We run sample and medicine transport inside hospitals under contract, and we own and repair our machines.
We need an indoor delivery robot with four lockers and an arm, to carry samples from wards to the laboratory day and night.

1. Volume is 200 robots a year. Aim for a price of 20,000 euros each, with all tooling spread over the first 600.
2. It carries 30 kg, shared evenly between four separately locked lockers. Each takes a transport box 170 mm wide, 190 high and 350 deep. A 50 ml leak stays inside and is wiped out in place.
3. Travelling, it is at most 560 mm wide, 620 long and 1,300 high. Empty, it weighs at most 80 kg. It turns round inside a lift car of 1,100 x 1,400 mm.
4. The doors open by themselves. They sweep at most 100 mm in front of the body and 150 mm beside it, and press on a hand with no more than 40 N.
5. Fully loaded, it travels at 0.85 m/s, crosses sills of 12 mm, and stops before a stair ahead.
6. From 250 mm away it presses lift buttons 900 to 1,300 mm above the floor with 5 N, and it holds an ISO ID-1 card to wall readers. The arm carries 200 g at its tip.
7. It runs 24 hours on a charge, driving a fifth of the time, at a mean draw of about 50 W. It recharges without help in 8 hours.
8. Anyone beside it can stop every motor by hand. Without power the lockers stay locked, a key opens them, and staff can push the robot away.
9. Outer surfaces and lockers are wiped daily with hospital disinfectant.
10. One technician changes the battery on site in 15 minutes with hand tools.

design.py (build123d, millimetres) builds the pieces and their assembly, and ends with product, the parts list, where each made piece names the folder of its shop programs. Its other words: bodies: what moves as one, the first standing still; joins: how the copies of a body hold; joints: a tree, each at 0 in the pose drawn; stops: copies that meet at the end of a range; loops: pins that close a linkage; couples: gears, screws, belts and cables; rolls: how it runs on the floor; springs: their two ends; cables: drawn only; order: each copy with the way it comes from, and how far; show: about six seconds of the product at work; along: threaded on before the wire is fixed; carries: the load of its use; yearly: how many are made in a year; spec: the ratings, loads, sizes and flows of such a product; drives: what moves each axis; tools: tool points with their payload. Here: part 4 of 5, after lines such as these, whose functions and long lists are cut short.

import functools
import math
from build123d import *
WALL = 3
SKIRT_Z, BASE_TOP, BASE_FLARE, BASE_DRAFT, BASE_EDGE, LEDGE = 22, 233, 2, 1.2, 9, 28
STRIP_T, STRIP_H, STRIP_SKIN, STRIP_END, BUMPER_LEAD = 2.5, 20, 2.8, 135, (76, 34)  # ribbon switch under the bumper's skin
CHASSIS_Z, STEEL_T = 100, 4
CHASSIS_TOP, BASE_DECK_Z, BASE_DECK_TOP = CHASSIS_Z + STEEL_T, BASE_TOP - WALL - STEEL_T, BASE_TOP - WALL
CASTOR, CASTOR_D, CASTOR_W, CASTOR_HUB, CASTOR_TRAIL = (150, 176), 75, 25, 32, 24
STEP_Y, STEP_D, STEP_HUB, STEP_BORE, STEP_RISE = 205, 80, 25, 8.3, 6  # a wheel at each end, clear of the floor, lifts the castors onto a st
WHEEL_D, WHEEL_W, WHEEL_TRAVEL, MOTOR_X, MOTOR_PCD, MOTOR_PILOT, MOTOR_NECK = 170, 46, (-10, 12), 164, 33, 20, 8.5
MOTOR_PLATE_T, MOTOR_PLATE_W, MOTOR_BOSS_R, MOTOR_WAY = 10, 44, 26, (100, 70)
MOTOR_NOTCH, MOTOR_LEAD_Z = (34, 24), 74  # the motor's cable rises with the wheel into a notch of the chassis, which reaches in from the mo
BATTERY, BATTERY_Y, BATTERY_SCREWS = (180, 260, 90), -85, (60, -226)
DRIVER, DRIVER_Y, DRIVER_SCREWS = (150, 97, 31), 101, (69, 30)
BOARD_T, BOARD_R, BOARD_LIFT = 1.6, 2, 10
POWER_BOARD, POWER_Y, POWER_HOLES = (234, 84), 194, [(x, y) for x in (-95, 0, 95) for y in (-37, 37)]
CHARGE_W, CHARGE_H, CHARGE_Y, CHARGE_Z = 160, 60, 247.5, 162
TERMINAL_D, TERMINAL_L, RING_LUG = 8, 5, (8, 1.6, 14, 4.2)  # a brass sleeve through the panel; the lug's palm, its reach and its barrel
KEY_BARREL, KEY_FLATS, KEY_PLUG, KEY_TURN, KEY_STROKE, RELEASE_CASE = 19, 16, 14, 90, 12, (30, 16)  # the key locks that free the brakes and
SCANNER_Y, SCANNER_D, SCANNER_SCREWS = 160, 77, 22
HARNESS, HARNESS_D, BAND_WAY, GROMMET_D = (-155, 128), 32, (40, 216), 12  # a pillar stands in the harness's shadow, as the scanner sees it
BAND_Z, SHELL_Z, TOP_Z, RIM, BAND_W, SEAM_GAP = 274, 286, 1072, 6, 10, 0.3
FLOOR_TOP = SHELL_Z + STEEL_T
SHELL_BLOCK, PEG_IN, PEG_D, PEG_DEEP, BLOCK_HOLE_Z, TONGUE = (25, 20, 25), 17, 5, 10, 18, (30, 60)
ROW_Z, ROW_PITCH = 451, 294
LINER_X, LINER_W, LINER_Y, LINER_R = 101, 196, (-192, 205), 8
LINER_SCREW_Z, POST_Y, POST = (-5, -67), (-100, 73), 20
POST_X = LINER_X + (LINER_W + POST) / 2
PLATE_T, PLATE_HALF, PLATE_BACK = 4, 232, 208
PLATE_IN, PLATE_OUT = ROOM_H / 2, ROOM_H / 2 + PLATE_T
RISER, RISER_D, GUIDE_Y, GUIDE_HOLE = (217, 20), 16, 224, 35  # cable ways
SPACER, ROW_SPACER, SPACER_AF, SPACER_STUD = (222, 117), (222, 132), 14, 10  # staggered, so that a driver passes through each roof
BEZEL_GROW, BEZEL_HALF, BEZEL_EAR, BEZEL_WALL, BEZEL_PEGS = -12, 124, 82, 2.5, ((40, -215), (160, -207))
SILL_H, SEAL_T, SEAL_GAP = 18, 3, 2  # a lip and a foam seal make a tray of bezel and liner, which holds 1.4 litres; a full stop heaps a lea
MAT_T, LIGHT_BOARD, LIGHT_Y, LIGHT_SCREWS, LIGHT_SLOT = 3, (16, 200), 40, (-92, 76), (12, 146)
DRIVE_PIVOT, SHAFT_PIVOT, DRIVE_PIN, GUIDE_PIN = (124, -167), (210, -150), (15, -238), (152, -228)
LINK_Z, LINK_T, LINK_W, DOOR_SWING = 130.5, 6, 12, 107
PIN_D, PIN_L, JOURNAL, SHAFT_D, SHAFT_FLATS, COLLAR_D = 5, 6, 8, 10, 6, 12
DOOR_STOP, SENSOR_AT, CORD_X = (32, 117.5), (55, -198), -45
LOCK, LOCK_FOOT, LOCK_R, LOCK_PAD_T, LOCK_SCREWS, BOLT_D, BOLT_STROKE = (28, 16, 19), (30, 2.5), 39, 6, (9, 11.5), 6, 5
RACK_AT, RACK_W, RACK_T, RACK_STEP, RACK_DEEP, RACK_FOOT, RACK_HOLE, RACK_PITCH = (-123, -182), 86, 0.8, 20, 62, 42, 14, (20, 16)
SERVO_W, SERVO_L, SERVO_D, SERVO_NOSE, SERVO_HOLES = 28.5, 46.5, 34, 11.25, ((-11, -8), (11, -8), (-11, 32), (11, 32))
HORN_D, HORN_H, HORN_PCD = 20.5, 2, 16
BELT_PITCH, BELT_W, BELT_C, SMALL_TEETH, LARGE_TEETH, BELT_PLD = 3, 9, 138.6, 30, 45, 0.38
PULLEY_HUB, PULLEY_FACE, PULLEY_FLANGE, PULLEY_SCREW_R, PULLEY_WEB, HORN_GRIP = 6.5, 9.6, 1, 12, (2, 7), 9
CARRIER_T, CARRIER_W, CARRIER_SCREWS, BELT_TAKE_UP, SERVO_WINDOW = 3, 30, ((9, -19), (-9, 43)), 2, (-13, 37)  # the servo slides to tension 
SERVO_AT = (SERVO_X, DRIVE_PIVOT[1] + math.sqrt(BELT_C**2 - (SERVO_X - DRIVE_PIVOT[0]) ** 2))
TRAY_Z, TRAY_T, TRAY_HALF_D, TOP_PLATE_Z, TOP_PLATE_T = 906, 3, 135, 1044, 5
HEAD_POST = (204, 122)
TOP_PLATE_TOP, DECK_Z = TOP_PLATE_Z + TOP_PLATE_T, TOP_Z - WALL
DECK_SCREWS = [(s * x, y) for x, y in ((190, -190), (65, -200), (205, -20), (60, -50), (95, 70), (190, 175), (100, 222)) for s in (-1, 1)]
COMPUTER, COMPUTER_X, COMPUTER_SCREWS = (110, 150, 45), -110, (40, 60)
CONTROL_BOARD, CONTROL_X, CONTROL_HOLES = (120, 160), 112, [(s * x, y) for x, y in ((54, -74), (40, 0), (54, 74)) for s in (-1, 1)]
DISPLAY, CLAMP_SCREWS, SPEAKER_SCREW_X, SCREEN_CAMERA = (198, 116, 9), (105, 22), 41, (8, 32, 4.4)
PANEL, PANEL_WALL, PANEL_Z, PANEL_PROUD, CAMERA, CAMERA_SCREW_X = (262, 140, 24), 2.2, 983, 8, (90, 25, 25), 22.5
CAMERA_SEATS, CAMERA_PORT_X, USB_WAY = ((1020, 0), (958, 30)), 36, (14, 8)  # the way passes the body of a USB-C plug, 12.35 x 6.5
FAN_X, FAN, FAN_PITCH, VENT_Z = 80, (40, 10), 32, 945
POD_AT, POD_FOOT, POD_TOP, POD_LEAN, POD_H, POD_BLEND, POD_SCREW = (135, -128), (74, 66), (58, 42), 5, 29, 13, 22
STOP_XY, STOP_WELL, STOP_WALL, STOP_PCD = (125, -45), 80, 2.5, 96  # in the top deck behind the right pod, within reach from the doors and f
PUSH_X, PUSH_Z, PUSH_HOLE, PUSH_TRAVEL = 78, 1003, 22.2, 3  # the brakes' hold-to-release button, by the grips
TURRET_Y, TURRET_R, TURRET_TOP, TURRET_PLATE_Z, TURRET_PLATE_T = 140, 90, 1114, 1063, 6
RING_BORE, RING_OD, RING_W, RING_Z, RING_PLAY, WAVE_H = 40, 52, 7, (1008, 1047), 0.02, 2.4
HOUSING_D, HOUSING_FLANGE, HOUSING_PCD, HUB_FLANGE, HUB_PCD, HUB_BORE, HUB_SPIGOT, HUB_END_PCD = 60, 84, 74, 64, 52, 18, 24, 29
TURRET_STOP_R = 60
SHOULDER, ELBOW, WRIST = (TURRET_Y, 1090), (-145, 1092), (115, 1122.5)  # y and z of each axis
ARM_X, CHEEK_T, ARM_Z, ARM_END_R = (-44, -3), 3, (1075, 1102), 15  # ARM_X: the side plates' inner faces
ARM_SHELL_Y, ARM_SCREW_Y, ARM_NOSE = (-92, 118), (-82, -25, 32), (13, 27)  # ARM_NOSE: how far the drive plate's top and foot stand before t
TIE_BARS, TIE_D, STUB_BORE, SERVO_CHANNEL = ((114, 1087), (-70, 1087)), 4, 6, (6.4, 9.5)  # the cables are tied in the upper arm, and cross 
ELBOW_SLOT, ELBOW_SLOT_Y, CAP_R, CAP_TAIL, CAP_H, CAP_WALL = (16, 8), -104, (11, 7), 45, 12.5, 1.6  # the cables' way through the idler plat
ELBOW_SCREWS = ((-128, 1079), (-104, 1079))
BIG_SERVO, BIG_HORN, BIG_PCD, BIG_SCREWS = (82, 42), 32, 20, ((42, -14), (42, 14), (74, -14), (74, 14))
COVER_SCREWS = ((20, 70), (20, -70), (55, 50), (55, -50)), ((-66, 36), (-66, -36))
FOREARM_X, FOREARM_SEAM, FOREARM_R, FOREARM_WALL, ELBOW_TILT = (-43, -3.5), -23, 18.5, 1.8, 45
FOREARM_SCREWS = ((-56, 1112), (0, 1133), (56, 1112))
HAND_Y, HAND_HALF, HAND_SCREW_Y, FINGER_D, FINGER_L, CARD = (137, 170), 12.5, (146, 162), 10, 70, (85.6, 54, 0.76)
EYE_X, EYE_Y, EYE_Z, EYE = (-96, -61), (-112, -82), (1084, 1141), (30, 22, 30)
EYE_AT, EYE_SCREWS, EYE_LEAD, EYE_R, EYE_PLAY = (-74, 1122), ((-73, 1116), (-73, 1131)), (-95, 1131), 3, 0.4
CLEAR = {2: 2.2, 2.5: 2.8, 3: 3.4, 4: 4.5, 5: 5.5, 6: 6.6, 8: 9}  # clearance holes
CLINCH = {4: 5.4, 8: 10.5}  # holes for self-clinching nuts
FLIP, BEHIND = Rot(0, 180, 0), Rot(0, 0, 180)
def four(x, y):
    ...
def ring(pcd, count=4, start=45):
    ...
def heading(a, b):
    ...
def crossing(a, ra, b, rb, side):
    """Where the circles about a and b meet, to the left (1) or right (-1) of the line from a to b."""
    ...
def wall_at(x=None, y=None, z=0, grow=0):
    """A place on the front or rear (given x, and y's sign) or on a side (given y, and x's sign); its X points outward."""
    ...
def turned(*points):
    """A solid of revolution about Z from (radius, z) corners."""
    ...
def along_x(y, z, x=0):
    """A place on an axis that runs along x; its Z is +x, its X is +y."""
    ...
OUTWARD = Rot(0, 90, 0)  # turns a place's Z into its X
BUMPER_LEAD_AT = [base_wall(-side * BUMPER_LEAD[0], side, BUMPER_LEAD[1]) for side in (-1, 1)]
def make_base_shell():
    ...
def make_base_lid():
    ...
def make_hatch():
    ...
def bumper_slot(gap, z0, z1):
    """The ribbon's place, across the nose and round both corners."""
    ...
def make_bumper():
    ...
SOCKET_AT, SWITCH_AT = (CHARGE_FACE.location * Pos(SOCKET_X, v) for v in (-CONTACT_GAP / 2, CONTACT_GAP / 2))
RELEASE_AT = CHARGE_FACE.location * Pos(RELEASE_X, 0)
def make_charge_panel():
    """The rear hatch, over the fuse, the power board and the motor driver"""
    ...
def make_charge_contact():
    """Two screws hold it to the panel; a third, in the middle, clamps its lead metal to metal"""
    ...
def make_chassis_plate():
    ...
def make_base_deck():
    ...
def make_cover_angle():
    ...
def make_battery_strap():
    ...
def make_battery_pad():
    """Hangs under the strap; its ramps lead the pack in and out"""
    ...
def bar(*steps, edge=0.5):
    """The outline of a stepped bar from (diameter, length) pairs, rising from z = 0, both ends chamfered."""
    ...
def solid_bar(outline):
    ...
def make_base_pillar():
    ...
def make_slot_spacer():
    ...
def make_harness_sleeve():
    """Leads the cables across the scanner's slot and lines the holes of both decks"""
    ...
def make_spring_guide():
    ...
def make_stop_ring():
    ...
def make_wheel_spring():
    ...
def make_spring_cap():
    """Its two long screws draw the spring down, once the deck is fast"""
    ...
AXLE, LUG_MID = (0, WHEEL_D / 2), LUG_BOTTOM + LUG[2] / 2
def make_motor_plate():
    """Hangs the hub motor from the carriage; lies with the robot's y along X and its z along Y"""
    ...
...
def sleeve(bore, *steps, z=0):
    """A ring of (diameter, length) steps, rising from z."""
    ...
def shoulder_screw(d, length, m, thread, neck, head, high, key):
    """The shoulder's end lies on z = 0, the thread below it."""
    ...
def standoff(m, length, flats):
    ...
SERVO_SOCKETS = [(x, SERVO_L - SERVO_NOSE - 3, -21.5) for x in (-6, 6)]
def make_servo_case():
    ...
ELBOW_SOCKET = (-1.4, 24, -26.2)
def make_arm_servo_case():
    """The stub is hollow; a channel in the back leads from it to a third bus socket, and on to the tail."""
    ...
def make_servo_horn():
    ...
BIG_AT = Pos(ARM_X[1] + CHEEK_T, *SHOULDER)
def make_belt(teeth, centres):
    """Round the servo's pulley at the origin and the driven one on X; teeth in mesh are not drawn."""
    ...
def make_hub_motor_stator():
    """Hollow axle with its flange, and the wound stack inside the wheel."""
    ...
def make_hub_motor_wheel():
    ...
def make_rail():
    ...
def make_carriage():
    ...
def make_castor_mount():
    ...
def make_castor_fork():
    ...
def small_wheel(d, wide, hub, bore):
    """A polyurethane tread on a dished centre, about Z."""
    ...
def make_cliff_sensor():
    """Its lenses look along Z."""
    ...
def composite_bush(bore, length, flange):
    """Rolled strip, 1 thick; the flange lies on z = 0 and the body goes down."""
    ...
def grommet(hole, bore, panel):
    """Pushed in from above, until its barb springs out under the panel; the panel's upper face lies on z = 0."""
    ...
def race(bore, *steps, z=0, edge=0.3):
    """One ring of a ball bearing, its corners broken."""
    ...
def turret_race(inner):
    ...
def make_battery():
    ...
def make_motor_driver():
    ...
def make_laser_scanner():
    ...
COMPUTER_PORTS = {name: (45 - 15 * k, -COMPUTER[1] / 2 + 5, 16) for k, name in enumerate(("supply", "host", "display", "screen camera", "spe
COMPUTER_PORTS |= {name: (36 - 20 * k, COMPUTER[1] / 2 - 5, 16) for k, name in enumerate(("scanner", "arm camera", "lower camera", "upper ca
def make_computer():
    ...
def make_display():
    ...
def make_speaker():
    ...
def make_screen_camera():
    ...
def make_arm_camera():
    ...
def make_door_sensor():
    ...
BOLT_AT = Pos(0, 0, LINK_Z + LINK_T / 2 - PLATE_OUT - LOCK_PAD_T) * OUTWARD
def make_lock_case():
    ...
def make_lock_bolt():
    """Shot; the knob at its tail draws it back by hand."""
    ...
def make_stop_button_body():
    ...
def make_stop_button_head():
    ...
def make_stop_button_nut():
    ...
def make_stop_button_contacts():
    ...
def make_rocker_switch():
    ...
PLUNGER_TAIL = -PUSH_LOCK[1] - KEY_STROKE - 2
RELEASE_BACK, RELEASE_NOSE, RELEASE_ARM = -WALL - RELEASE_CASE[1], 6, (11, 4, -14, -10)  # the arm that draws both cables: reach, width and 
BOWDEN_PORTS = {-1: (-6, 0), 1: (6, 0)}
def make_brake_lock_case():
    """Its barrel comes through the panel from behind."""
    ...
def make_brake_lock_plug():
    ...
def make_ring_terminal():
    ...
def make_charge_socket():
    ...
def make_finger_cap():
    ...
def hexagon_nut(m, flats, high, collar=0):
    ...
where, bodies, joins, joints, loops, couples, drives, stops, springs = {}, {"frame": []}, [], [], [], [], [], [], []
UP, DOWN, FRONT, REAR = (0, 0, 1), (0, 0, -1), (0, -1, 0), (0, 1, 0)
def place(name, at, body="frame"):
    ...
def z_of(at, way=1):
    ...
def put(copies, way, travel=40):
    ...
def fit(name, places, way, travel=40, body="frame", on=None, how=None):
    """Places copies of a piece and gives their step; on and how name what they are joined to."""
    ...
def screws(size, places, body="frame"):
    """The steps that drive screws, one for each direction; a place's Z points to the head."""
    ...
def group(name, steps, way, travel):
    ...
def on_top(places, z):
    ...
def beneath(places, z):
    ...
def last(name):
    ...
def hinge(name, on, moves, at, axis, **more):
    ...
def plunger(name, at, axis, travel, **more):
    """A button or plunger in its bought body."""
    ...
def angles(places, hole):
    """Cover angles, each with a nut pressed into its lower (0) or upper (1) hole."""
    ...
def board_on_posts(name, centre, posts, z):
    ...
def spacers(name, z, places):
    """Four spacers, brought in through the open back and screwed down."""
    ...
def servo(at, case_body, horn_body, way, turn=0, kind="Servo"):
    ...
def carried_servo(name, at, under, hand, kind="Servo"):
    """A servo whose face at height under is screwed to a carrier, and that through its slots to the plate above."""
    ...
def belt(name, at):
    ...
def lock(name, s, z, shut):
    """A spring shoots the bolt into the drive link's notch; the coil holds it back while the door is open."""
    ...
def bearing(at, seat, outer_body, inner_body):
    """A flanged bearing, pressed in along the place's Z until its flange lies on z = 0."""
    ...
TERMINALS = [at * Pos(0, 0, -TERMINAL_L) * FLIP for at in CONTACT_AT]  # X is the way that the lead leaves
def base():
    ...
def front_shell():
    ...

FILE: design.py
def rear_shell():
    panel = [fit("Sensor panel", Pos(), UP), *(fit("Depth camera", at, z_of(at)) for at in CAMERA_AT)]
    panel += screws("ISO7380 M3x6", [at * Pos(*p, -CAMERA[2] - PANEL_WALL) * FLIP for at in CAMERA_AT for p in both((CAMERA_SCREW_X, 0))])
    panel += [put([place("Fan frame", FAN_AT * FLIP), place("Fan rotor", FAN_AT * FLIP, "fan")], FRONT)]
    panel += screws("TAPPING 2.9x16", [FAN_AT * Pos(*p, -FAN[1]) * FLIP for p in four(FAN_PITCH / 2, FAN_PITCH / 2)])
    hinge("fan", "frame", "fan", (FAN_AT * Pos(0, 0, -5)).position, REAR)
    panel += [put([place("Brake release switch", PUSH_AT), place("Brake release button", PUSH_AT, "brake button")], REAR, 45)]
    panel += [fit("Brake release nut", PUSH_AT * Pos(0, 0, 2 - PANEL_WALL), FRONT, 40)]
    plunger("brake button", PUSH_AT, FRONT, PUSH_TRAVEL, holds_by="hand")
    steps = [fit("Rear shell", BEHIND, UP), *(fit("Grip cup", at, z_of(at), 15, on="Rear shell-1", how="glue") for at in GRIPS)]
    steps += [*group("sensor panel", panel, REAR, 60), *screws("TAPPING 2.9x9.5", window_screws(1))]
    for row, at in zip(("lower", "upper"), CORD_LOCKS):
        parts = [place("Release lock body", at), place("Release lock plunger", at, f"{row} release")]
        steps += [put(parts, z_of(at), 45), fit("Lock nut", at * Pos(0, 0, -WALL - 0.08) * FLIP, z_of(at, -1), 40)]
        plunger(f"{row} release", at, z_of(at), KEY_STROKE, holds_by=parts[::-1])
    return [*group("rear shell", steps, REAR, 300), *screws("ISO7380 M4x8", REAR_SCREWS)]


def door_pins(swing):
    """Both pins of the right-hand four-bar linkage, with its drive link swung open so far."""
    turn = math.radians(heading(DRIVE_PIVOT, DRIVE_PIN) + swing)
    first = (DRIVE_PIVOT[0] + DRIVE_L * math.cos(turn), DRIVE_PIVOT[1] + DRIVE_L * math.sin(turn))
    return first, crossing(first, math.dist(DRIVE_PIN, GUIDE_PIN), SHAFT_PIVOT, GUIDE_L, -1)


def shaft_turn(s, swing):
    return Rot(0, 0, s * (heading(SHAFT_PIVOT, door_pins(swing)[1]) - heading(SHAFT_PIVOT, GUIDE_PIN)))


def door(name, s, z, swing, upper, case, horn, shaft):
    """The links, belt and leaf of one door, on its finished row."""
    pivot, axle, motor, shut, shut_guide, pin, guide = ((s * x, y) for x, y in (DRIVE_PIVOT, SHAFT_PIVOT, SERVO_AT, DRIVE_PIN, GUIDE_PIN, *door_pins(swing)))
    drive, idle, bent, leaf, rotor = (f"{name} {part}" for part in ("drive link", "idle link", "bent links", "leaf", "servo"))
    swung, outer, bolt = Rot(0, 0, heading(pivot, pin)), LINK_Z + LINK_T, name.replace("door", "lock")
    steps = [fit("Servo pulley", Pos(*motor, z + BELT_Z), UP, body=rotor), *screws("ISO4762 M2x12", on_top(around(motor, ring(HORN_PCD)), z + BELT_Z - PULLEY_HUB + HORN_GRIP), rotor)]
    for k, piece, body in ((1, "Drive link", drive), (-1, "Idle link", idle)):
        way, facing = (0, 0, k), Pos() if k > 0 else FLIP
        link = [fit(piece, Pos(*pivot, z + k * (LINK_Z + LINK_T / 2)) * swung * Rot(90 - 90 * k, 0, 0), way, body=body)]
        link += [fit("Link bush", Pos(*pivot, z + k * LINK_Z) * facing * FLIP, (0, 0, -k), 10, body, last(piece), "press")]
        if k > 0:
            link += [fit("Link pulley", Pos(*pivot, z + BELT_Z) * swung, DOWN, body=body), *screws("TAPPING 2.9x13", [Pos(*pivot, z + outer) * swung * Pos(*p) for p in PULLEY_SCREWS], body)]
        steps += group(body, link, way, 25)
        steps += [fit("Bent link", Pos(*axle, z + k * (LINK_Z + LINK_T / 2)) * shaft_turn(s, swing) * (Pos() if s > 0 else FLIP), way, 10, bent)]
        for p, high, owner in ((pivot, outer + 0.3, "frame"), (axle, outer, bent)):
            steps += [fit("Link washer", Pos(*p, z + k * high) * facing, way, 5, owner), *screws("ISO7380 M4x8", [Pos(*p, z + k * (high + 1)) * facing], owner)]
    steps += [belt("Door belt", Pos(*motor, z + BELT_Z + PULLEY_FACE / 2) * Rot(0, 0, heading(motor, pivot))), *lock(bolt, s, z + PLATE_OUT, not swing)]
    moved = Pos(*pin, z) * Rot(0, 0, heading(pin, guide) - heading(shut, shut_guide)) * Pos(-shut[0], -shut[1])
    piece, stop = "Door A" if (s > 0) == upper else "Door B", wall_at(s * DOOR_STOP[0], -1, DOOR_STOP[1], -WALL - 0.02) * OUTWARD
    panel = [fit(piece, moved * (Pos() if upper else FLIP), UP, body=leaf), fit("Door stop", moved * stop, z_of(moved * stop, -1), 10, leaf, last(piece), "glue")]
    steps += group(leaf, panel, z_of(moved * Rot(90, 0, 0) * Rot(0, s * 25, 0)), 60)
    for k, body in ((1, drive), (-1, idle)):
        steps += [fit("Door pin", Pos(*p, z + k * outer) * (Pos() if k > 0 else FLIP), (0, 0, k), 18, owner) for p, owner in ((pin, body), (guide, bent))]
    high = z + LINK_Z + LINK_T / 2
    hinge(name, "frame", drive, (*pivot, high), (0, 0, s), range=(-swing, DOOR_SWING - swing), **({} if swing else {"after": {bolt: BOLT_STROKE}}))
    hinge(leaf, drive, leaf, (*pin, z + outer + PIN_L / 2), (0, 0, s))
    hinge(bent, "frame", bent, (*axle, z + PLATE_IN), (0, 0, s))
    hinge(idle, "frame", idle, (*pivot, 2 * z - high), (0, 0, s))
    hinge(rotor, "frame", rotor, (*motor, z + PLATE_IN - CARRIER_T - 5), (0, 0, s))
    loops.extend({"between": [leaf, body], "at": (*p, z - outer - PIN_L / 2), "axis": UP} for body, p in ((bent, guide), (idle, pin)))
    couples.append({"follows": rotor, "drive": name, "between": [last("Servo pulley"), last("Link pulley")], "belt": last("Door belt")})
    drives.append({"joint": name, "by": [case, horn], "rated": 1.5, "peak": 1.5, "speed": 50})
    return steps


def laid_in(name, at, travel, on):
    """Brought in over a locker's sill, and put down."""
    joins.append([copy := place(name, at), on, "rests"])
    return {"put": [copy], "path": [(0, 0, SILL_H + 3), (0, -travel, 0)]}


def locker_row(row, z, swings, foot, top):
    """A row stands on the spacers at foot, and carries those at top."""
    names, sides = [f"{row} {side} door" for side in ("left", "right")], (-1, 1)

    def plate(piece, k):
        facing, turned_in = (Pos(), FLIP) if k > 0 else (FLIP, Pos())
        steps = [fit(piece, Pos(0, 0, z + k * PLATE_IN) * facing, UP)]
        for s, name in zip(sides, names):
            steps.append(bearing(Pos(s * SHAFT_PIVOT[0], SHAFT_PIVOT[1], z + k * PLATE_IN) * facing, last(piece), "frame", f"{name} bent links"))
            inner_rings.setdefault(name, []).append(last("Bearing inner ring"))
        steps.append(fit("Riser grommet", on_top(both(RISER), z + k * PLATE_IN + PLATE_T * (k > 0)), UP, 10, on=last(piece), how="snap"))
        steps.append(fit("Link pivot", [Pos(*p, z + k * PLATE_OUT) * facing for p in both(DRIVE_PIVOT)], (0, 0, k), 10))
        return steps + screws("ISO10642 M4x12", [Pos(*p, z + k * PLATE_IN) * turned_in for p in both(DRIVE_PIVOT)])

    inner_rings, units, shafts = {}, [], []
    steps = [*plate("Locker floor", -1), fit("Locker post", on_top(POSTS, z), UP), *screws("ISO10642 M5x16", beneath(POSTS, z - PLATE_OUT))]
    for s, name, swing, bezel in zip(sides, names, swings, ("Left bezel", "Right bezel")):
        sealed = [fit(bezel, Pos(0, 0, z), UP), fit("Liner seal", Pos(s * LINER_X, BEZEL_BACK, z + LINER_MID) * Rot(-90, 0, 0), REAR, 10, on=last(bezel), how="glue")]
        steps += group(last(bezel).lower(), sealed, UP, 250)
        steps += [{"put": [place("Liner", Pos(s * LINER_X, 0, z))], "path": [(0, SEAL_T, 0), (0, 0, 240)]}, *screws("ISO7380 M4x12", [Pos(s * (POST_X - POST / 2 - WALL), y, z + h) * Rot(0, -s * 90, 0) for y in POST_Y for h in LINER_SCREW_Z])]
        spare = [Pos(s * (LINER_X - LINER_W / 2 + WALL), y, z + h) * Rot(0, s * 90, 0) for y in POST_Y for h in LINER_SCREW_Z]  # the holes by which the other hand is screwed on
        steps += [fit("Liner plug", spare, (s, 0, 0), 10, on=last("Liner"), how="press")]
        steps += [fit("Door shaft", Pos(s * SHAFT_PIVOT[0], SHAFT_PIVOT[1], z) * shaft_turn(s, swing), UP, 260, f"{name} bent links")]
        shafts.append(last("Door shaft"))
    roof = [*plate("Locker roof", 1), fit("Harness grommet", Pos(0, GUIDE_Y, z + PLATE_OUT), UP, 10, on=last("Locker roof"), how="snap")]
    roof.append(fit("Clinch nut", beneath(four(*top), z + PLATE_IN), DOWN, 10, on=last("Locker roof"), how="press"))
    for s, name in zip(sides, names):
        under = z + PLATE_IN - CARRIER_T
        roof += carried_servo(f"{name} servo", Pos(s * SERVO_AT[0], SERVO_AT[1], under), under, s)
        units.append((last("Servo case"), last("Servo horn")))
    roof += [fit("Door sensor", on_top(both(SENSOR_SCREW), z + PLATE_OUT), UP), *screws("ISO7380 M3x6", on_top(both(SENSOR_SCREW), z + PLATE_OUT + 3))]
    lamp_z = z + PLATE_OUT + BOARD_LIFT + BOARD_T
    roof += [fit("Board standoff", on_top(LIGHT_TAPS, z + PLATE_OUT), UP, 10), fit("Light board", beneath(both((LINER_X, LIGHT_Y)), lamp_z), UP), *screws("ISO7380 M3x6", on_top(LIGHT_TAPS, lamp_z))]
    steps += [*group(f"{row} roof", roof, UP, 60), *screws("ISO10642 M5x16", on_top(POSTS, z + PLATE_OUT))]
    for s in sides:
        steps.append(laid_in("Mat", Pos(0, 0, z - PLATE_IN + WALL) * (Pos() if s > 0 else Pos(0, 0, MAT_T) * FLIP), 450, f"Liner-{len(where['Liner']) - (s < 0)}"))
    for s, name, swing, unit, shaft in zip(sides, names, swings, units, shafts):
        joins.extend([inner, shaft, "press"] for inner in inner_rings[name])  # a light push fit
        steps += door(name, s, z, swing, row == "upper", *unit, shaft)
    return [*group(f"{row} row", steps, FRONT, 520), *screws("ISO4762 M6x16", on_top(four(*foot), z - PLATE_IN))]  # a long bit reaches them through the roof


def side_plate(piece, left, body, way=None):
    return fit(piece, along_x(0, 0, ARM_X[0] - CHEEK_T if left else ARM_X[1]), way or (-1 if left else 1, 0, 0), 20, body)


def side_screws(size, places, left, body):
    return screws(size, [along_x(*p, ARM_X[0] - CHEEK_T) * FLIP if left else along_x(*p, ARM_X[1] + CHEEK_T) for p in places], body)


def idler_plate(piece, body, axes):
    """A left side plate with its bearings; axes pairs each with the body of its inner ring and the pin in it."""
    steps = [side_plate(piece, True, body)]
    for axis, inner, pin in axes:
        steps.append(bearing(along_x(*axis, ARM_X[0]) * FLIP, last(piece), body, inner))
        joins.append([last("Bearing inner ring"), pin, "press"])  # a light push fit
    return group(piece.lower(), steps, (-1, 0, 0), 20)


def arm():
    right, left = (1, 0, 0), (-1, 0, 0)
    pod = [fit("Camera pod", Pos(), UP, body="forearm"), fit("Arm camera", EYE_SEAT, REAR, body="forearm"), *screws("ISO7380 M3x8", EYE_HOLES, "forearm")]
    fore, units = [fit("Forearm left", Pos(), UP, body="forearm")], []
    for at, horn_body, turn in ((ELBOW_SERVO_AT, "upper arm", ELBOW_TILT), (WRIST_SERVO_AT, "hand", 0)):
        fore += [servo(at, "forearm", horn_body, right, turn, "Arm servo"), *screws("ISO4762 M2.5x6", [at * Pos(*p, -SERVO_D - 2) * FLIP for p in SERVO_HOLES], "forearm")]
        units.append([last("Arm servo case"), last("Arm servo horn")])
    fore += [fit("Forearm right", Pos(), right, body="forearm"), *screws("TAPPING 2.9x13", [along_x(*p, FOREARM_SEAM - 3) * FLIP for p in FOREARM_SCREWS], "forearm")]
    hand = [fit("Hand", Pos(), UP, body="hand"), fit("Finger", FINGER_AT * Pos(0, 0, -6), REAR, 10, "hand"), *screws("ISO4762 M4x12", [FINGER_AT * Pos(0, 0, -12) * FLIP], "hand")]
    hand += [fit("Finger cap", FINGER_AT * Pos(0, 0, FINGER_L - 2), REAR, 15, "hand", "Finger-1", "press"), side_plate("Hand drive plate", False, "hand"), *side_screws("FORMING 3x10", HAND_SCREWS, False, "hand")]
    fore += [*group("hand", hand, right, 60), *side_screws("ISO10642 M2x6", around(WRIST, ring(HORN_PCD)), False, "hand")]
    fore += [*idler_plate("Hand idler plate", "hand", [(WRIST, "forearm", units[1][0])]), *side_screws("FORMING 3x10", HAND_SCREWS, True, "hand")]
    steps = [put([place("Shoulder servo case", BIG_AT, "turret"), place("Shoulder servo horn", BIG_AT, "upper arm")], UP), side_plate("Arm drive plate", False, "upper arm", left)]
    steps += screws("ISO7380 M3x8", [along_x(*p, ARM_X[1]) * FLIP for p in around(SHOULDER, ring(BIG_PCD))], "upper arm")
    steps += [fit("Arm shell", Pos(), left, body="upper arm"), *side_screws("FORMING 3x10", ARM_SCREWS, False, "upper arm")]
    steps += [*group("forearm", fore, UP, 90), *side_screws("ISO10642 M2x6", around(ELBOW, ring(HORN_PCD)), False, "upper arm")]
    idler = [fit("Idler block", Pos(IDLER_HOLES[0][0], TURRET_Y, TURRET_PLATE_TOP), UP, body="turret"), fit("Idler pin", along_x(*SHOULDER, ARM_X[0] + BEARING_FLANGE - 16), right, 16, "turret", "Idler block-1", "press")]
    idler += [fit("Idler shim", along_x(*SHOULDER, IDLER_FACE), right, 10, "turret")]
    steps += [*idler_plate("Arm idler plate", "upper arm", [(SHOULDER, "turret", "Idler pin-1"), (ELBOW, "forearm", units[0][0])]), *side_screws("FORMING 3x10", ARM_SCREWS, True, "upper arm")]
    cheek = ARM_X[0] - CHEEK_T
    steps += [fit("Elbow cover", along_x(0, 0, cheek), left, 20, "upper arm"), *screws("ISO7380 M3x6", [along_x(*p, cheek - CHEEK_T) * FLIP for p in ELBOW_SCREWS], "upper arm")]
    steps += [*group("idler", idler, left, 20), *group("camera pod", pod, left, 20), *screws("TAPPING 2.9x9.5", [along_x(*p, FOREARM_X[0] - 3) * FLIP for p in EYE_SCREWS], "forearm")]
    disc = [fit("Turret plate", TURRET_AT * Pos(0, 0, TURRET_PLATE_Z), UP, body="turret"), fit("Turret hub", TURRET_AT * Pos(0, 0, HUB_Z), DOWN, 10, "turret")]
    disc += [fit("Pulley dowel", TURRET_AT * Pos(*HUB_PIN, HUB_Z + HUB_PIN_DEEP - 10), DOWN, 10, "turret", "Turret hub-1", "press")]
    disc += [*screws("ISO10642 M4x12", on_top(about_turret(ring(HUB_PCD)), TURRET_PLATE_TOP), "turret"), fit("Stop pin", TURRET_AT * Pos(0, -TURRET_STOP_R, TURRET_PLATE_TOP - 16), DOWN, 10, "turret", "Turret plate-1", "press")]
    steps += [*group("turret plate", disc, DOWN, 30), *screws("ISO4762 M3x10", beneath(about_turret(BIG_SCREWS), TURRET_PLATE_Z), "turret")]
    steps += [fit("Idler washer", beneath(about_turret(IDLER_HOLES), TURRET_PLATE_Z), DOWN, 5, "turret"), *screws("ISO7380 M4x16", beneath(about_turret(IDLER_HOLES), TURRET_PLATE_Z - 0.8), "turret")]
    seat = TURRET_AT * Pos(0, 0, TURRET_PLATE_TOP)
    for piece, s, holes in (("Turret cover", 1, COVER_SCREWS[0]), ("Idler cover", -1, COVER_SCREWS[1])):
        steps += [fit(piece, seat, (s, 0, 0), 100, "turret"), *screws("TAPPING 2.9x13", beneath(about_turret(holes), TURRET_PLATE_Z), "turret")]
    hinge("shoulder", "turret", "upper arm", (ARM_X[1] + CHEEK_T + 6, *SHOULDER), left, range=(0, 180), after={"elbow": 90})
    hinge("elbow", "upper arm", "forearm", (HORN_FACE_X - 6, *ELBOW), right, range=(0, 175), after={"shoulder": 10})
    hinge("wrist", "forearm", "hand", (HORN_FACE_X - 6, *WRIST), right, range=(-100, 100), after={"elbow": 90})
    drives.append({"joint": "shoulder", "by": ["Shoulder servo case-1", "Shoulder servo horn-1"], "rated": 5.1, "peak": 10, "speed": 60})
    drives.extend({"joint": joint, "by": unit, "rated": 1.5, "peak": 4.4, "speed": speed} for joint, unit, speed in zip(("elbow", "wrist"), units, (90, 120)))
    return steps


def electronics():
    tray = [fit("Electronics tray", Pos(0, 0, TRAY_Z), UP), fit("Head post", on_top(four(*HEAD_POST), TRAY_Z + TRAY_T), UP, 15), *screws("ISO7380 M6x14", beneath(four(*HEAD_POST), TRAY_Z))]
    tray += [fit("Computer", Pos(COMPUTER_X, 0, TRAY_Z + TRAY_T), UP), *screws("ISO7380 M3x8", beneath(COMPUTER_HOLES, TRAY_Z))]
    tray += board_on_posts("Control board", (CONTROL_X, 0), CONTROL_POSTS, TRAY_Z + TRAY_T)
    return [spacers("Short spacer", ROW_Z + ROW_PITCH + PLATE_OUT, SPACER), *group("electronics", tray, REAR, 400), *screws("ISO7380 M6x14", on_top(four(*SPACER), TRAY_Z + TRAY_T))]


def turret_bearing(z, way):
    return put([place("Turret bearing outer ring", TURRET_AT * Pos(0, 0, z)), place("Turret bearing inner ring", TURRET_AT * Pos(0, 0, z), "turret")], way, 12)


def stop_button():
    parts = [place("Stop button body", STOP_AT), place("Stop button head", STOP_AT, "stop button")]
    steps = [fit("Stop well", Pos(*STOP_XY, TOP_PLATE_TOP), UP), put(parts, UP, 50), fit("Stop button nut", STOP_AT * Pos(0, 0, 2 - WALL), DOWN, 15), fit("Stop button contacts", STOP_AT, DOWN, 10)]
    plunger("stop button", STOP_AT * Pos(0, 0, 10), DOWN, 5, holds_by=parts[::-1])
    return [*group("stop button", steps, UP, 60), *screws("ISO7380 M4x8", on_top(around(STOP_XY, WELL_EARS), TOP_PLATE_TOP + WALL))]

def head():
    top = [fit("Top plate", Pos(0, 0, TOP_PLATE_Z), UP), fit("Turret housing", TURRET_AT * Pos(0, 0, RING_Z[0]), UP, 50), *screws("ISO4762 M4x10", on_top(about_turret(ring(HOUSING_PCD)), TOP_PLATE_TOP + HOUSING_RIM))]
    top += [turret_bearing(RING_Z[1], UP), fit("Stop pin", TURRET_AT * Pos(0, TURRET_STOP_R, TOP_PLATE_TOP - 6), UP, 10, on="Top plate-1", how="press"), *angles(HEAD_ANGLES, 0)]
    joins.append(["Turret bearing outer ring-1", "Turret housing-1", "press"])
    top += carried_servo("turret servo", TURRET_SERVO_AT, TOP_PLATE_Z - CARRIER_T, 1, "Arm servo")
    drives.append({"joint": "turret", "by": [last("Arm servo case"), last("Arm servo horn")], "rated": 1.5, "peak": 4.4, "speed": 60})
    motor = tuple(TURRET_SERVO_AT.position)[:2]
    top += [fit("Turret drive pulley", Pos(*motor, TURRET_BELT_Z), DOWN, body="turret servo"), *screws("ISO4762 M2x12", beneath(around(motor, ring(HORN_PCD)), HUB_Z - HORN_GRIP), "turret servo")]
    top += [fit("Deck standoff", on_top(DECK_SCREWS, TOP_PLATE_TOP), UP, 10), *stop_button()]
    deck = [fit("Top deck", Pos(0, 0, DECK_Z), UP), fit("Antenna", on_top(both(POD_AT), TOP_Z), UP, on="Top deck-1", how="glue"), fit("Antenna pod", [side * Pos(POD_AT[0], k * POD_AT[1], TOP_Z) for side, k in ((BEHIND, -1), (Pos(), 1))], UP)]
    deck += screws("TAPPING 2.9x9.5", beneath([(x + u, y) for x, y in both(POD_AT) for u, _ in POD_SCREWS], DECK_Z))
    deck += [fit("Arm rest", Pos(sum(ARM_X) / 2, ARM_SCREW_Y[0], TOP_Z) * FLIP, UP, 10, on="Top deck-1", how="glue")]
    top += [*group("top deck", deck, UP, 60), *screws("ISO7380 M4x8", on_top(DECK_SCREWS, TOP_Z)), *group("arm", arm(), UP, 70)]  # the hub slides through the upper bearing
    top += [fit("Wave spring", TURRET_AT * Pos(0, 0, RING_Z[0] + RING_W), DOWN, 20), turret_bearing(RING_Z[0], DOWN), fit("Turret pulley", TURRET_AT * Pos(0, 0, TURRET_BELT_Z), DOWN, body="turret")]
    top += [*screws("ISO4762 M3x12", beneath(about_turret(ring(HUB_END_PCD)), TURRET_BELT_Z + PULLEY_WEB[0]), "turret"), belt("Turret belt", Pos(*motor, TURRET_BELT_Z + PULLEY_FACE / 2) * Rot(0, 0, 90))]
    hinge("turret", "frame", "turret", (0, TURRET_Y, RING_Z[1] + RING_W / 2), UP, range=(-170, 170), after={"elbow": 90, "shoulder": 45})
    hinge("turret servo", "frame", "turret servo", (TURRET_SERVO_AT * Pos(0, 0, -5)).position, UP)
    couples.append({"follows": "turret servo", "drive": "turret", "between": ["Turret drive pulley-1", "Turret pulley-1"], "belt": "Turret belt-1"})
    steps = [*group("head", top, UP, 100), *screws("ISO7380 M6x14", on_top(four(*HEAD_POST), TOP_PLATE_TOP))]
    return steps + [fit("Hole plug", on_top(four(*HEAD_POST), TOP_Z), UP, 10, on="Top deck-1", how="press")]


rolling = []
order = [*base(), *front_shell(), spacers("Short spacer", FLOOR_TOP, SPACER), *locker_row("lower", ROW_Z, (0, 0), SPACER, ROW_SPACER)]
order += [spacers("Row spacer", ROW_Z + PLATE_OUT, ROW_SPACER), *locker_row("upper", ROW_Z + ROW_PITCH, (DOOR_SWING, 0), ROW_SPACER, SPACER), *electronics(), *head(), *rear_shell()]
order += [laid_in("Tube rack", Pos(*RACK_AT, ROW_Z + ROW_PITCH - PLATE_IN + WALL + MAT_T) * Rot(0, 0, 90), 200, "Mat-3")]


# ======================================================================== cables
cables = []
POWER, SIGNAL, BUS, LAMP = "#b3261e plastic", "grey plastic", "black plastic", "white plastic"
POWER_TOP, CONTROL_TOP = CHASSIS_TOP + BOARD_LIFT + BOARD_T, TRAY_Z + TRAY_T + BOARD_LIFT + BOARD_T
UNDER_TRAY, OVER_BOARD, UNDER_TURRET = 893, 945, 975


def bent(d, body, *corners):
    """The marks of a run from corner to corner, bent at over three diameters' radius."""
    points = [Vector(p) for p in corners]
    ways = [(b - a).normalized() for a, b in zip(points, points[1:])]
    marks = [(points[0], ways[0])]
    for p, u, v in zip(points[1:], ways, ways[1:]):
        back = 3.2 * d * math.tan(math.radians(u.get_angle(v)) / 2)
        marks += [(p - u * back, u), (p + v * back, v)]
    return [[body, tuple(p), tuple(way)] for p, way in (*marks, (points[-1], ways[-1]))]


def lead(d, finish, *runs):
    """A cable of runs, each (body, corner, corner, ...) or a list of marks; between two runs it hangs free."""
    cables.append({"d": d, "finish": finish, "through": [mark for run in runs for mark in (run if isinstance(run, list) else bent(d, *run))]})


def from_power(name, z):
    x, y = POWER_PLUGS[name]
    return (x, POWER_Y + y, POWER_TOP), (x, POWER_Y + y, z)


def to_control(name, z=OVER_BOARD):
    x, y = CONTROL_PLUGS[name]
    return (CONTROL_X + x, y, z), (CONTROL_X + x, y, CONTROL_TOP)


def to_computer(name, out=25, z=None):
    """Square into a port; with z, down to it from that height."""
    x, y, high = Vector(COMPUTER_PORTS[name]) + Vector(COMPUTER_X, 0, TRAY_Z + TRAY_T)
    before = y + math.copysign(out, y)
    return *([(x, before, z)] if z else []), (x, before, high), (x, y, high)


STRANDS = dict(zip(("logic", "wheels", "arm", "servos", "stop", "sense", "scanner"), ring(16, 7, 30))) | {"release": (0, 0)}


def up_the_back(name, low, top):
    """One strand of the harness: up the sleeve, over the floor deck and behind the lockers to under the head."""
    strand, sleeve_at, guide_at = Vector(STRANDS[name]), Vector(HARNESS), Vector(0, GUIDE_Y)
    level = FLOOR_TOP + 24 - strand.dot((guide_at - sleeve_at).normalized())
    return [at + strand + Vector(0, 0, z) for at, z in ((sleeve_at, low), (sleeve_at, level), (guide_at, level), (guide_at, top))]


def socket(at, k, out):
    """Out of a servo's bus socket."""
    x, y, z = SERVO_SOCKETS[k]
    return (at * Pos(x, y, z)).position, (at * Pos(x, y + 3 + out, z)).position


def floor_cables(s, side):
    """Under the chassis from a motor, its brake's hand release and a bumper, and up through one grommet."""
    (x, y), wall, lane = MOTOR_WAY, s * (DRIVER[0] / 2 - 13), BUMPER_LEAD[0]
    axle = lambda rise: (f"{side} slide", *((s * (MOTOR_X + u), AXLE[0], AXLE[1] + rise) for u in (6, -12)))
    lead(6, BUS, axle(2.5), ("frame", *((s * (x - 2.5), *p) for p in ((y - 30, MOTOR_LEAD_Z), (y, MOTOR_LEAD_Z), (y, 126))), (wall, y, 126)))
    strip, inside = ((BUMPER_LEAD_AT[s < 0] * Pos(0, 0, w)).position for w in (10.8, -14))
    riser, port = (s * (x + 1.2), y - s * 4.3), y - s * 12
    lead(2.5, SIGNAL, ("frame", strip, inside, (inside.X, inside.Y, 88), (s * lane, y - s * 30, 88), (*riser, 88), (*riser, 118), (s * 80, port, 118), (wall, port, 118)))
    end, outer = (RELEASE_AT * Pos(*BOWDEN_PORTS[s], RELEASE_BACK)).position, s * (x + 3.5)
    high, across = (CHARGE_Z, [(outer, 150), (end.X, 195)]) if s > 0 else (CHARGE_Z + 16, [(outer, 176), (end.X, 176)])
    corners = [(outer, y - 35, 66), (outer, y, 66), (outer, y, high), *((*p, high) for p in across), (end.X, end.Y - 12, end.Z), end]
    lead(4, BUS, axle(-3.5), bent(8, "frame", *corners))  # a Bowden cable, in wide bends


def cliff_cables():
    """From each corner over the floor deck, and down the middle of the sleeve to the motor driver."""
    ways = (((-140, 90),), ((60, -100), (-110, 100)), ((-116, 150),), ((100, 150), (-100, 128)))
    for k, (at, way, (u, v)) in enumerate(zip(CLIFF_AT, ways, [(-2.5, -2.5), (2.5, -2.5), (-2.5, 2.5), (2.5, 2.5)])):
        inward = math.copysign(1, at.position.X * at.position.Y)
        start, out = ((at * CLIFF_FACE * Pos(0, inward * w, 8)).position for w in (10, 30))
        down, port = (HARNESS[0] + u, HARNESS[1] + v), (-46, 112 + 5 * k)
        lead(2, SIGNAL, ("frame", start, out, *((*p, start.Z) for p in (*way, down)), (*down, 219), (*port, 219), (*port, CHASSIS_TOP + DRIVER[2])))


def base_cables():
    back, inlet, driver_top = BATTERY_Y + BATTERY[1] / 2 + 8, CHASSIS_TOP + 78, CHASSIS_TOP + DRIVER[2]
    lead(7, POWER, ("frame", *from_power("battery", inlet), (POWER_PLUGS["battery"][0], back, inlet)))
    lead(3, SIGNAL, ("frame", (-54, back, inlet), (-54, 85, inlet), (-54, 85, driver_top)))  # the pack's data lead
    for name, d, finish, y, z in (("driver", 6, POWER, 122, 160), ("standby", 3, "yellow plastic", 135, 155)):
        x = POWER_PLUGS[name][0]
        lead(d, finish, ("frame", *from_power(name, z), (x, y, z), (x, y, driver_top)))
    tail = (SWITCH_AT * Pos(-3.5, 0, -17)).position
    lead(3, SIGNAL, ("frame", tail, tail + (0, -22, 0), (-66, 150, inlet), (-66, back, inlet)))
    tail = (PUSH_AT * Pos(0, 0, -37)).position
    lead(3, SIGNAL, ("frame", (-30, 140, driver_top), (-30, 140, 213), *up_the_back("release", 213, 895), (tail.X, 205, 940), (tail.X, 205, tail.Z), tail))
    tail = (SOCKET_AT * Pos(0, 0, -13)).position
    lead(3.5, POWER, ("frame", *from_power("socket", 150), tail + (-25, -35, 0), tail + (0, -35, 0), tail))
    for at, finish, v in zip(TERMINALS, (POWER, BUS), (2.5, -2.5)):  # between the socket and the main switch
        barrel, clear = ((at * Pos(RING_LUG[2] + u, 0, RING_LUG[3] / 2)).position for u in (0, 12))
        lead(3.5, finish, ("frame", *(Vector(p) - (0, v, 0) for p in from_power("dock", CHARGE_Z + v)), (-34, 228, CHARGE_Z + v), clear, barrel))
    for name, d, low in (("arm", 5, 196), ("servos", 4, 190), ("logic", 4, 186)):
        over, plug = to_control(name)
        lead(d, POWER, ("frame", *from_power(name, low), *up_the_back(name, low, 885), (over[0], 135, over[2]), over, plug))
    terminal = (STOP_AT * Pos(5, 13, -39)).position
    lead(4, "yellow plastic", ("frame", *from_power("stop", 200), *up_the_back("stop", 200, 890), (terminal.X, 170, terminal.Z), terminal))
    for name, d, start in (("wheels", 3, ((-30, 100, driver_top), (-30, 100, 204))), ("sense", 4, (*from_power("sense", 175), (POWER_PLUGS["sense"][0], 190, 204)))):
        over, plug = to_control(name, OVER_BOARD + 8)
        lead(d, SIGNAL, ("frame", *start, *up_the_back(name, 204, 900), (over[0], 170, over[2]), over, plug))
    lead(4, BUS, ("frame", (0, SCANNER_Y, BASE_DECK_TOP), (0, SCANNER_Y, 208), *up_the_back("scanner", 208, 885), (-74, 150, 926), *to_computer("scanner")))
    tape_z, tape_y, tape_x = BAND_Z + 6, -wall_at(BAND_WAY[0], -1, 0, -BAND_W - 1.2).position.Y, side_x(-12, -BAND_W - 1.2)
    over, plug = to_control("band")
    lead(2, LAMP, ("frame", (BAND_WAY[0], tape_y, tape_z - 2), (*BAND_WAY, tape_z - 2), (*BAND_WAY, 305), (12, GUIDE_Y, 345), (12, GUIDE_Y, 872), (over[0], 200, over[2] - 20), (over[0], 120, over[2]), over, plug))
    lead(2, LAMP, ("frame", (tape_x, 12, tape_z), (tape_x - 12, 12, tape_z), (tape_x - 12, -12, tape_z), (tape_x, -12, tape_z)))


def door_cables(s, side):
    def to_board(name, z):
        over, plug = to_control(f"{side} {name}")
        return (s * 18, over[1], z), (s * 18, over[1], over[2]), over, plug

    x, y = s * RISER[0], RISER[1]
    servos = [Pos(s * SERVO_AT[0], SERVO_AT[1], ROW_Z + k * ROW_PITCH + PLATE_IN - CARRIER_T) for k in (0, 1)]
    outer = int(s > 0)
    low, high, feed = socket(servos[0], outer, 20), socket(servos[1], outer, 20), socket(servos[1], 1 - outer, 20)
    lead(3, BUS, ("frame", *low, (x + s * 3.5, y - 1, low[1].Z), (x + s * 3.5, y - 1, high[1].Z), *high[::-1]))
    lead(3, BUS, ("frame", *feed, (x - s * 2, y - 3, feed[1].Z), (x - s * 2, y - 3, UNDER_TRAY - 4), *to_board("bus", UNDER_TRAY - 4)))
    for k, row in enumerate(("lower", "upper")):
        roof, lamp_x, sensor_x = ROW_Z + k * ROW_PITCH + PLATE_OUT, s * LINER_X, s * SENSOR_SCREW[0]
        plug_y, lamp_z = LIGHT_Y + LIGHT_PLUG[1], roof + 6.5
        lamp = ((lamp_x, plug_y, roof + BOARD_LIFT), (lamp_x, plug_y + 14, lamp_z), (lamp_x, plug_y + 34, lamp_z))
        sensor = ((sensor_x, SENSOR_SCREW[1] - 5, roof + 7.5), (sensor_x, -110, roof + 7.5))
        coil = [(Pos(0, 0, roof + 22) * lock_at(s) * Pos(0, -s * v)).position for v in (LOCK[1] / 2, 50)]
        if row == "lower":
            lead(2, BUS, ("frame", *coil, (x, y + 0.5, roof + 22), (x, y + 0.5, UNDER_TRAY + 9), *to_board("lower lock", UNDER_TRAY + 9)))
            lead(2, LAMP, ("frame", *lamp, (x + s, y + 4, lamp_z), (x + s, y + 4, UNDER_TRAY + 4), *to_board("lower light", UNDER_TRAY + 4)))
            lead(2.5, SIGNAL, ("frame", *sensor, (x - s * 3.5, y + 1.5, roof + 7.5), (x - s * 3.5, y + 1.5, UNDER_TRAY), *to_board("lower sensor", UNDER_TRAY)))
        else:
            lead(2, BUS, ("frame", *coil, *to_board("upper lock", roof + 17)))
            lead(2, LAMP, ("frame", *lamp, (s * 60, plug_y + 34, lamp_z), *to_board("upper light", lamp_z)))
            lead(2.5, SIGNAL, ("frame", *sensor, *to_board("upper sensor", roof + 7.5)))


def release_cords(row, z, key):
    """The key lets a row's plunger spring out, which draws both of its bolts without power and holds them back until it is pushed home."""
    for s, side in ((-1, "left"), (1, "right")):
        bolt = Pos(0, 0, z + PLATE_OUT + LOCK_PAD_T) * lock_at(s) * BOLT_AT
        drawn = BOLT_STROKE * ((row, side) == ("upper", "left"))
        knob, way = (bolt * Pos(0, 0, LOCK[0] / 2 + 6 + drawn)).position, Plane(bolt).z_dir
        knot, tail = knob - way * (knob.X / way.X), (key * Pos(0, 0, PLUNGER_TAIL)).position
        pull = (tail - knot).normalized()
        lead(1.5, "red plastic", (f"{row} {side} lock", knob, knob + way * 10), ("frame", knot - way * 20, knot, knot + pull * 20), (f"{row} release", tail - pull * 10, tail))


def head_cables():
    def seen(at, u, v, *depths):
        return [(at * Pos(u, v, -w)).position for w in depths]

    for name, port, d, finish, out in (("computer", "supply", 4, POWER, 20), ("host", "host", 3, SIGNAL, 32)):
        over, plug = to_control(name, 962 + (out - 20) / 2)
        lead(d, finish, ("frame", plug, over, *to_computer(port, out, over[2])))
    lead(4, BUS, ("frame", *seen(SCREEN.location, -70, -42, -DISPLAY_BACK, 60), (-95, -150, 926), *to_computer("display")))
    lead(2, BUS, ("frame", *seen(LENS_AT, 1.5, 0, SCREEN_CAMERA[2], 50), (-110, -150, 926), *to_computer("screen camera")))
    lead(2, SIGNAL, ("frame", *seen(SCREEN.location, -28, 0, STEEL_T + 16 - CLAMP_W, 70), (-60, -150, 985), *to_computer("speaker", 40, 960)))
    for s, side, out in ((1, "right", 48), (-1, "left", 30)):
        x, y = s * POD_LEAD[0], POD_LEAD[1]
        lead(1.8, BUS, ("frame", (x, y - 7, TOP_Z + 6), (x, y, TOP_Z + 6), (x, y, 990), *to_computer(f"{side} antenna", out, 990 if s > 0 else 960)))
    for at, name, out, z, (x, high) in zip(CAMERA_AT, ("upper camera", "lower camera"), (45, 30), (985, 976), ((-70, CAMERA_SEATS[0][0]), (-40, 976))):  # over and under the turret's pulley
        lead(4, BUS, ("frame", *seen(at, CAMERA_PORT_X, 0, CAMERA[2], 62), (x, 195, high), *to_computer(name, out, z)))
    start = FAN_AT * FLIP * Pos(0, -FAN[0] / 2, 0.6)
    lead(2, SIGNAL, ("frame", start.position, (start * Pos(0, -14, 0)).position, (-80, 232, 918), (120, 236, 918), (151, 170, OVER_BOARD), *to_control("fan")))
    inner, outer = socket(TURRET_SERVO_AT, 1, 20)
    lead(3, BUS, ("frame", *to_control("turret bus", outer.Z)[::-1], outer, inner))


def arm_cables():
    """The three cables twist in the turret's bore. Two go on, draw their slack for the shoulder through it, and cross the elbow on its axis:
    from the upper arm's duct through the idler plate and under the elbow's cover into the hollow stub of its servo.
    The camera's lead goes through the stub first, with its JST SH plug; the bus lead's crimped contacts follow, and are housed after it."""
    def bore(u, v):
        return (u, TURRET_Y + v, UNDER_TURRET), (u, TURRET_Y + v, TURRET_BELT_Z)

    def chain(k, rise):
        v, x, z = 2.5 - 5 * k, ARM_X[0] + 10.5 - 3 * k, ELBOW[1] + rise
        (tie_y, tie_z), outside, inside = TIE_BARS[0], ARM_X[0] - 12, ARM_X[0] + 16
        turret = ("turret", (-2, TURRET_Y + v, 1054), (-7, TURRET_Y + v, 1067))
        duct = [(x, tie_y, tie_z - 3.6), (x, tie_y - 20, tie_z - 3.6), (inside, 40, z), (inside, ELBOW_SLOT_Y + 18, z), (outside, ELBOW_SLOT_Y - 10, z), (outside, ELBOW[0] + 10, z)]
        return turret, ("upper arm", *duct)

    def channel(u, v):
        return [(ELBOW_SERVO_AT * Pos(u, *p)).position for p in ((0, -SERVO_D - 6), (0, ELBOW_SOCKET[2]), (v, ELBOW_SOCKET[2]))]

    lead(3.5, BUS, ("frame", *to_control("shoulder bus", UNDER_TURRET)[::-1], *bore(5, 0)), ("turret", (5, TURRET_Y, 1055), (5, TURRET_Y, TURRET_PLATE_TOP)))
    x, (over, plug) = HORN_FACE_X + SERVO_SOCKETS[0][2], to_control("arm bus", 985)
    lead(3, BUS, ("frame", plug, over, (60, 160, UNDER_TURRET), *bore(-1, 5)), *chain(0, 1.4), ("forearm", *channel(*ELBOW_SOCKET[:2])))
    lead(3, BUS, ("forearm", *socket(ELBOW_SERVO_AT, 0, 14), (x, -90, 1132), (x, -60, 1124), (x, 20, 1124), *socket(WRIST_SERVO_AT, 1, 20)[::-1]))
    eye = ("forearm", *channel(1.5, SERVO_L - 2), (HORN_FACE_X + ELBOW_SOCKET[2], *EYE_LEAD), (EYE_AT[0] + EYE[0] / 2, *EYE_LEAD))
    lead(2.5, BUS, ("frame", *to_computer("arm camera", 40, UNDER_TURRET)[::-1], *bore(-3, -3)), *chain(1, -1.5), eye)


base_cables()
cliff_cables()
for sign, name in ((-1, "left"), (1, "right")):
    floor_cables(sign, name)
    door_cables(sign, name)
release_cords("lower", ROW_Z, CORD_LOCKS[0])
release_cords("upper", ROW_Z + ROW_PITCH, CORD_LOCKS[1])
head_cables()
arm_cables()


def copies(name, piece):
    return [at * piece for at in where[name]]


if __name__ == "__main__":
    assembly = Compound(children=[
        *copies("Chassis plate", make_chassis_plate()),  # Chassis plate
        *copies("Small grommet", grommet(GROMMET_D, 8, STEEL_T)),  # Small grommet
        *copies("Cover angle", make_cover_angle()),  # Cover angle
        *copies("Angle nut", sleeve(4, (CLINCH[4], 0.9), (7.9, 2), z=-0.9)),  # Angle nut
        *copies("Rail upright", make_rail_upright()),  # Rail upright
        *copies("Rail", make_rail()),  # Rail
        *copies("Carriage", make_carriage()),  # Carriage
        *copies("Motor plate", make_motor_plate()),  # Motor plate
        *copies("Spring lug", make_spring_lug()),  # Spring lug
        *copies("Hub motor stator", make_hub_motor_stator()),  # Hub motor stator
        *copies("Hub motor wheel", make_hub_motor_wheel()),  # Hub motor wheel
        *copies("Stop ring", make_stop_ring()),  # Stop ring
        *copies("Spring guide", make_spring_guide()),  # Spring guide
        *copies("Wheel spring", make_wheel_spring()),  # Wheel spring
        *copies("Spring cap", make_spring_cap()),  # Spring cap
        *copies("Castor mount", make_castor_mount()),  # Castor mount
        *copies("Castor fork", make_castor_fork()),  # Castor fork
        *copies("Castor wheel", small_wheel(CASTOR_D, CASTOR_W, CASTOR_HUB - 0.4, 8)),  # Castor wheel
        *copies("Step wheel sleeve", sleeve(8.1, (12, STEP_HUB), z=-STEP_HUB / 2)),  # Step wheel sleeve
        *copies("Step wheel", small_wheel(STEP_D, STEP_HUB - 1, STEP_HUB - 1, 12)),  # Step wheel
        *copies("Step bracket", make_step_bracket()),  # Step bracket
        *copies("Axle nut", hexagon_nut(8, 13, 6.8, 2.4)),  # Axle nut
        *copies("Cliff sensor", make_cliff_sensor()),  # Cliff sensor
        *copies("Cliff bracket", make_cliff_bracket()),  # Cliff bracket
        *copies("Base pillar", make_base_pillar()),  # Base pillar
        *copies("Motor driver", make_motor_driver()),  # Motor driver
        *copies("Board standoff", standoff(3, BOARD_LIFT, 5.5)),  # Board standoff
        *copies("Power board", make_power_board()),  # Power board
        *copies("Battery", make_battery()),  # Battery
        *copies("Battery strap", make_battery_strap()),  # Battery strap
        *copies("Battery pad", make_battery_pad()),  # Battery pad
        *copies("Base deck", make_base_deck()),  # Base deck
        *copies("Laser scanner", make_laser_scanner()),  # Laser scanner
        *copies("Charge panel", make_charge_panel()),  # Charge panel
        *copies("Charge contact", make_charge_contact()),  # Charge contact
        *copies("Terminal sleeve", sleeve(4.3, (TERMINAL_D, TERMINAL_L))),  # Terminal sleeve
        *copies("Ring terminal", make_ring_terminal()),  # Ring terminal
        *copies("Terminal washer", sleeve(4.3, (9, 1))),  # Terminal washer
        *copies("Charge socket", make_charge_socket()),  # Charge socket
        *copies("Socket nut", hexagon_nut(8, 13, 4)),  # Socket nut
        *copies("Main switch", make_rocker_switch()),  # Main switch
        *copies("Brake lock case", make_brake_lock_case()),  # Brake lock case
        *copies("Brake lock plug", make_brake_lock_plug()),  # Brake lock plug
        *copies("Lock nut", hexagon_nut(KEY_BARREL, 22, 3)),  # Lock nut
        *copies("Base shell", make_base_shell()),  # Base shell
        *copies("Base lid", make_base_lid()),  # Base lid
        *copies("Hatch", make_hatch()),  # Hatch
        *copies("Floor deck", make_floor_deck()),  # Floor deck
        *copies("Clinch nut", sleeve(8, (CLINCH[8], 1.4), (12.7, 5.5), z=-1.4)),  # Clinch nut
        *copies("Bumper", make_bumper()),  # Bumper
        *copies("Bumper switch", bumper_slot(-0.05, SKIRT_Z + 2, SKIRT_Z + 2 + STRIP_H)),  # Bumper switch
        *copies("Light band", make_light_band()),  # Light band
        *copies("LED tape", half_ring(2, 10, -BAND_W - 0.02, -BAND_W - 1.2, 6)),  # LED tape
        *copies("Slot spacer", make_slot_spacer()),  # Slot spacer
        *copies("Harness sleeve", make_harness_sleeve()),  # Harness sleeve
        *copies("Screen housing", make_screen_housing()),  # Screen housing
        *copies("Screen camera", make_screen_camera()),  # Screen camera
        *copies("Display", make_display()),  # Display
        *copies("Display clamp", make_display_clamp()),  # Display clamp
        *copies("Display pad", make_display_pad()),  # Display pad
        *copies("Speaker", make_speaker()),  # Speaker
        *copies("Front shell", make_front_shell()),  # Front shell
        *copies("Shell block", make_shell_block()),  # Shell block
        *copies("Shell peg", solid_bar(bar((PEG_D, 16)))),  # Shell peg
        *copies("Seam tongue", make_seam_tongue()),  # Seam tongue
        *copies("Short spacer", make_short_spacer()),  # Short spacer
        *copies("Locker floor", make_locker_floor()),  # Locker floor

        *copies("Bearing outer ring", race(10.68, (18, BEARING_FLANGE), (16, BEARING_W - BEARING_FLANGE), z=-BEARING_FLANGE)),  # Bearing outer ring
        *copies("Bearing inner ring", race(JOURNAL, (10.6, BEARING_W), z=-BEARING_FLANGE)),  # Bearing inner ring
        *copies("Riser grommet", grommet(RISER_D, 12, PLATE_T)),  # Riser grommet
        *copies("Link pivot", make_link_pivot()),  # Link pivot
        *copies("Locker post", make_locker_post()),  # Locker post
        *copies("Liner", make_liner()),  # Liner
        *copies("Liner plug", sleeve(0, (CLEAR[4] + 0.3, 4), (8, 1), z=-4)),  # Liner plug
        *copies("Liner seal", make_liner_seal()),  # Liner seal
        *copies("Left bezel", make_left_bezel()),  # Left bezel
        *copies("Door shaft", make_door_shaft()),  # Door shaft
        *copies("Right bezel", make_right_bezel()),  # Right bezel
        *copies("Locker roof", make_locker_roof()),  # Locker roof
        *copies("Harness grommet", grommet(GUIDE_HOLE, 29, PLATE_T)),  # Harness grommet
        *copies("Servo carrier", make_servo_carrier()),  # Servo carrier
        *copies("Servo case", make_servo_case()),  # Servo case
        *copies("Servo horn", make_servo_horn()),  # Servo horn
        *copies("Carrier washer", sleeve(4.3, (9, 0.8))),  # Carrier washer
        *copies("Door sensor", make_door_sensor()),  # Door sensor
        *copies("Light board", make_light_board()),  # Light board
        *copies("Mat", make_mat()),  # Mat
        *copies("Servo pulley", make_servo_pulley()),  # Servo pulley
        *copies("Drive link", make_drive_link()),  # Drive link
        *copies("Link bush", composite_bush(JOURNAL, 5.5, 15)),  # Link bush
        *copies("Link pulley", make_link_pulley()),  # Link pulley
        *copies("Bent link", make_bent_link()),  # Bent link
        *copies("Link washer", sleeve(4.3, (12, 1))),  # Link washer
        *copies("Idle link", make_idle_link()),  # Idle link
        *copies("Door belt", make_belt((SMALL_TEETH, LARGE_TEETH), BELT_C)),  # Door belt
        *copies("Lock case", make_lock_case()),  # Lock case
        *copies("Lock bolt", make_lock_bolt()),  # Lock bolt
        *copies("Lock pad", make_lock_pad()),  # Lock pad
        *copies("Door A", make_door_a()),  # Door A
        *copies("Door stop", turned((0, 0), (6, 0), (5, BEZEL_GROW + WALL), (0, BEZEL_GROW + WALL))),  # Door stop
        *copies("Door pin", shoulder_screw(PIN_D, PIN_L, 4, 8, 2, 9, 4, 2.5)),  # Door pin
        *copies("Door B", make_door_b()),  # Door B
        *copies("Row spacer", make_row_spacer()),  # Row spacer
        *copies("Electronics tray", make_electronics_tray()),  # Electronics tray
        *copies("Computer", make_computer()),  # Computer
        *copies("Control board", make_control_board()),  # Control board
        *copies("Head post", make_head_post()),  # Head post
        *copies("Top plate", make_top_plate()),  # Top plate
        *copies("Turret housing", make_turret_housing()),  # Turret housing
        *copies("Turret bearing outer ring", turret_race(False)),  # Turret bearing outer ring
        *copies("Turret bearing inner ring", turret_race(True)),  # Turret bearing inner ring
        *copies("Stop pin", solid_bar(bar((5, 16)))),  # Stop pin
        *copies("Deck standoff", standoff(4, DECK_Z - TOP_PLATE_TOP, 7)),  # Deck standoff
        *copies("Top deck", make_top_deck()),  # Top deck
        *copies("Antenna", sleeve(0, (30, 14))),  # Antenna
        *copies("Antenna pod", make_antenna_pod()),  # Antenna pod
        *copies("Stop well", make_stop_well()),  # Stop well
        *copies("Stop button body", make_stop_button_body()),  # Stop button body
        *copies("Stop button head", make_stop_button_head()),  # Stop button head
        *copies("Stop button nut", make_stop_button_nut()),  # Stop button nut
        *copies("Stop button contacts", make_stop_button_contacts()),  # Stop button contacts
        *copies("Arm rest", turned((0, 0), (5, 0), (4.2, -3), (0, -3))),  # Arm rest
        *copies("Camera pod", make_camera_pod()),  # Camera pod
        *copies("Arm camera", make_arm_camera()),  # Arm camera
        *copies("Forearm left", make_forearm_left()),  # Forearm left
        *copies("Arm servo case", make_arm_servo_case()),  # Arm servo case
        *copies("Arm servo horn", make_servo_horn()),  # Arm servo horn
        *copies("Forearm right", make_forearm_right()),  # Forearm right
        *copies("Hand", make_hand()),  # Hand
        *copies("Finger", make_finger()),  # Finger
        *copies("Finger cap", make_finger_cap()),  # Finger cap
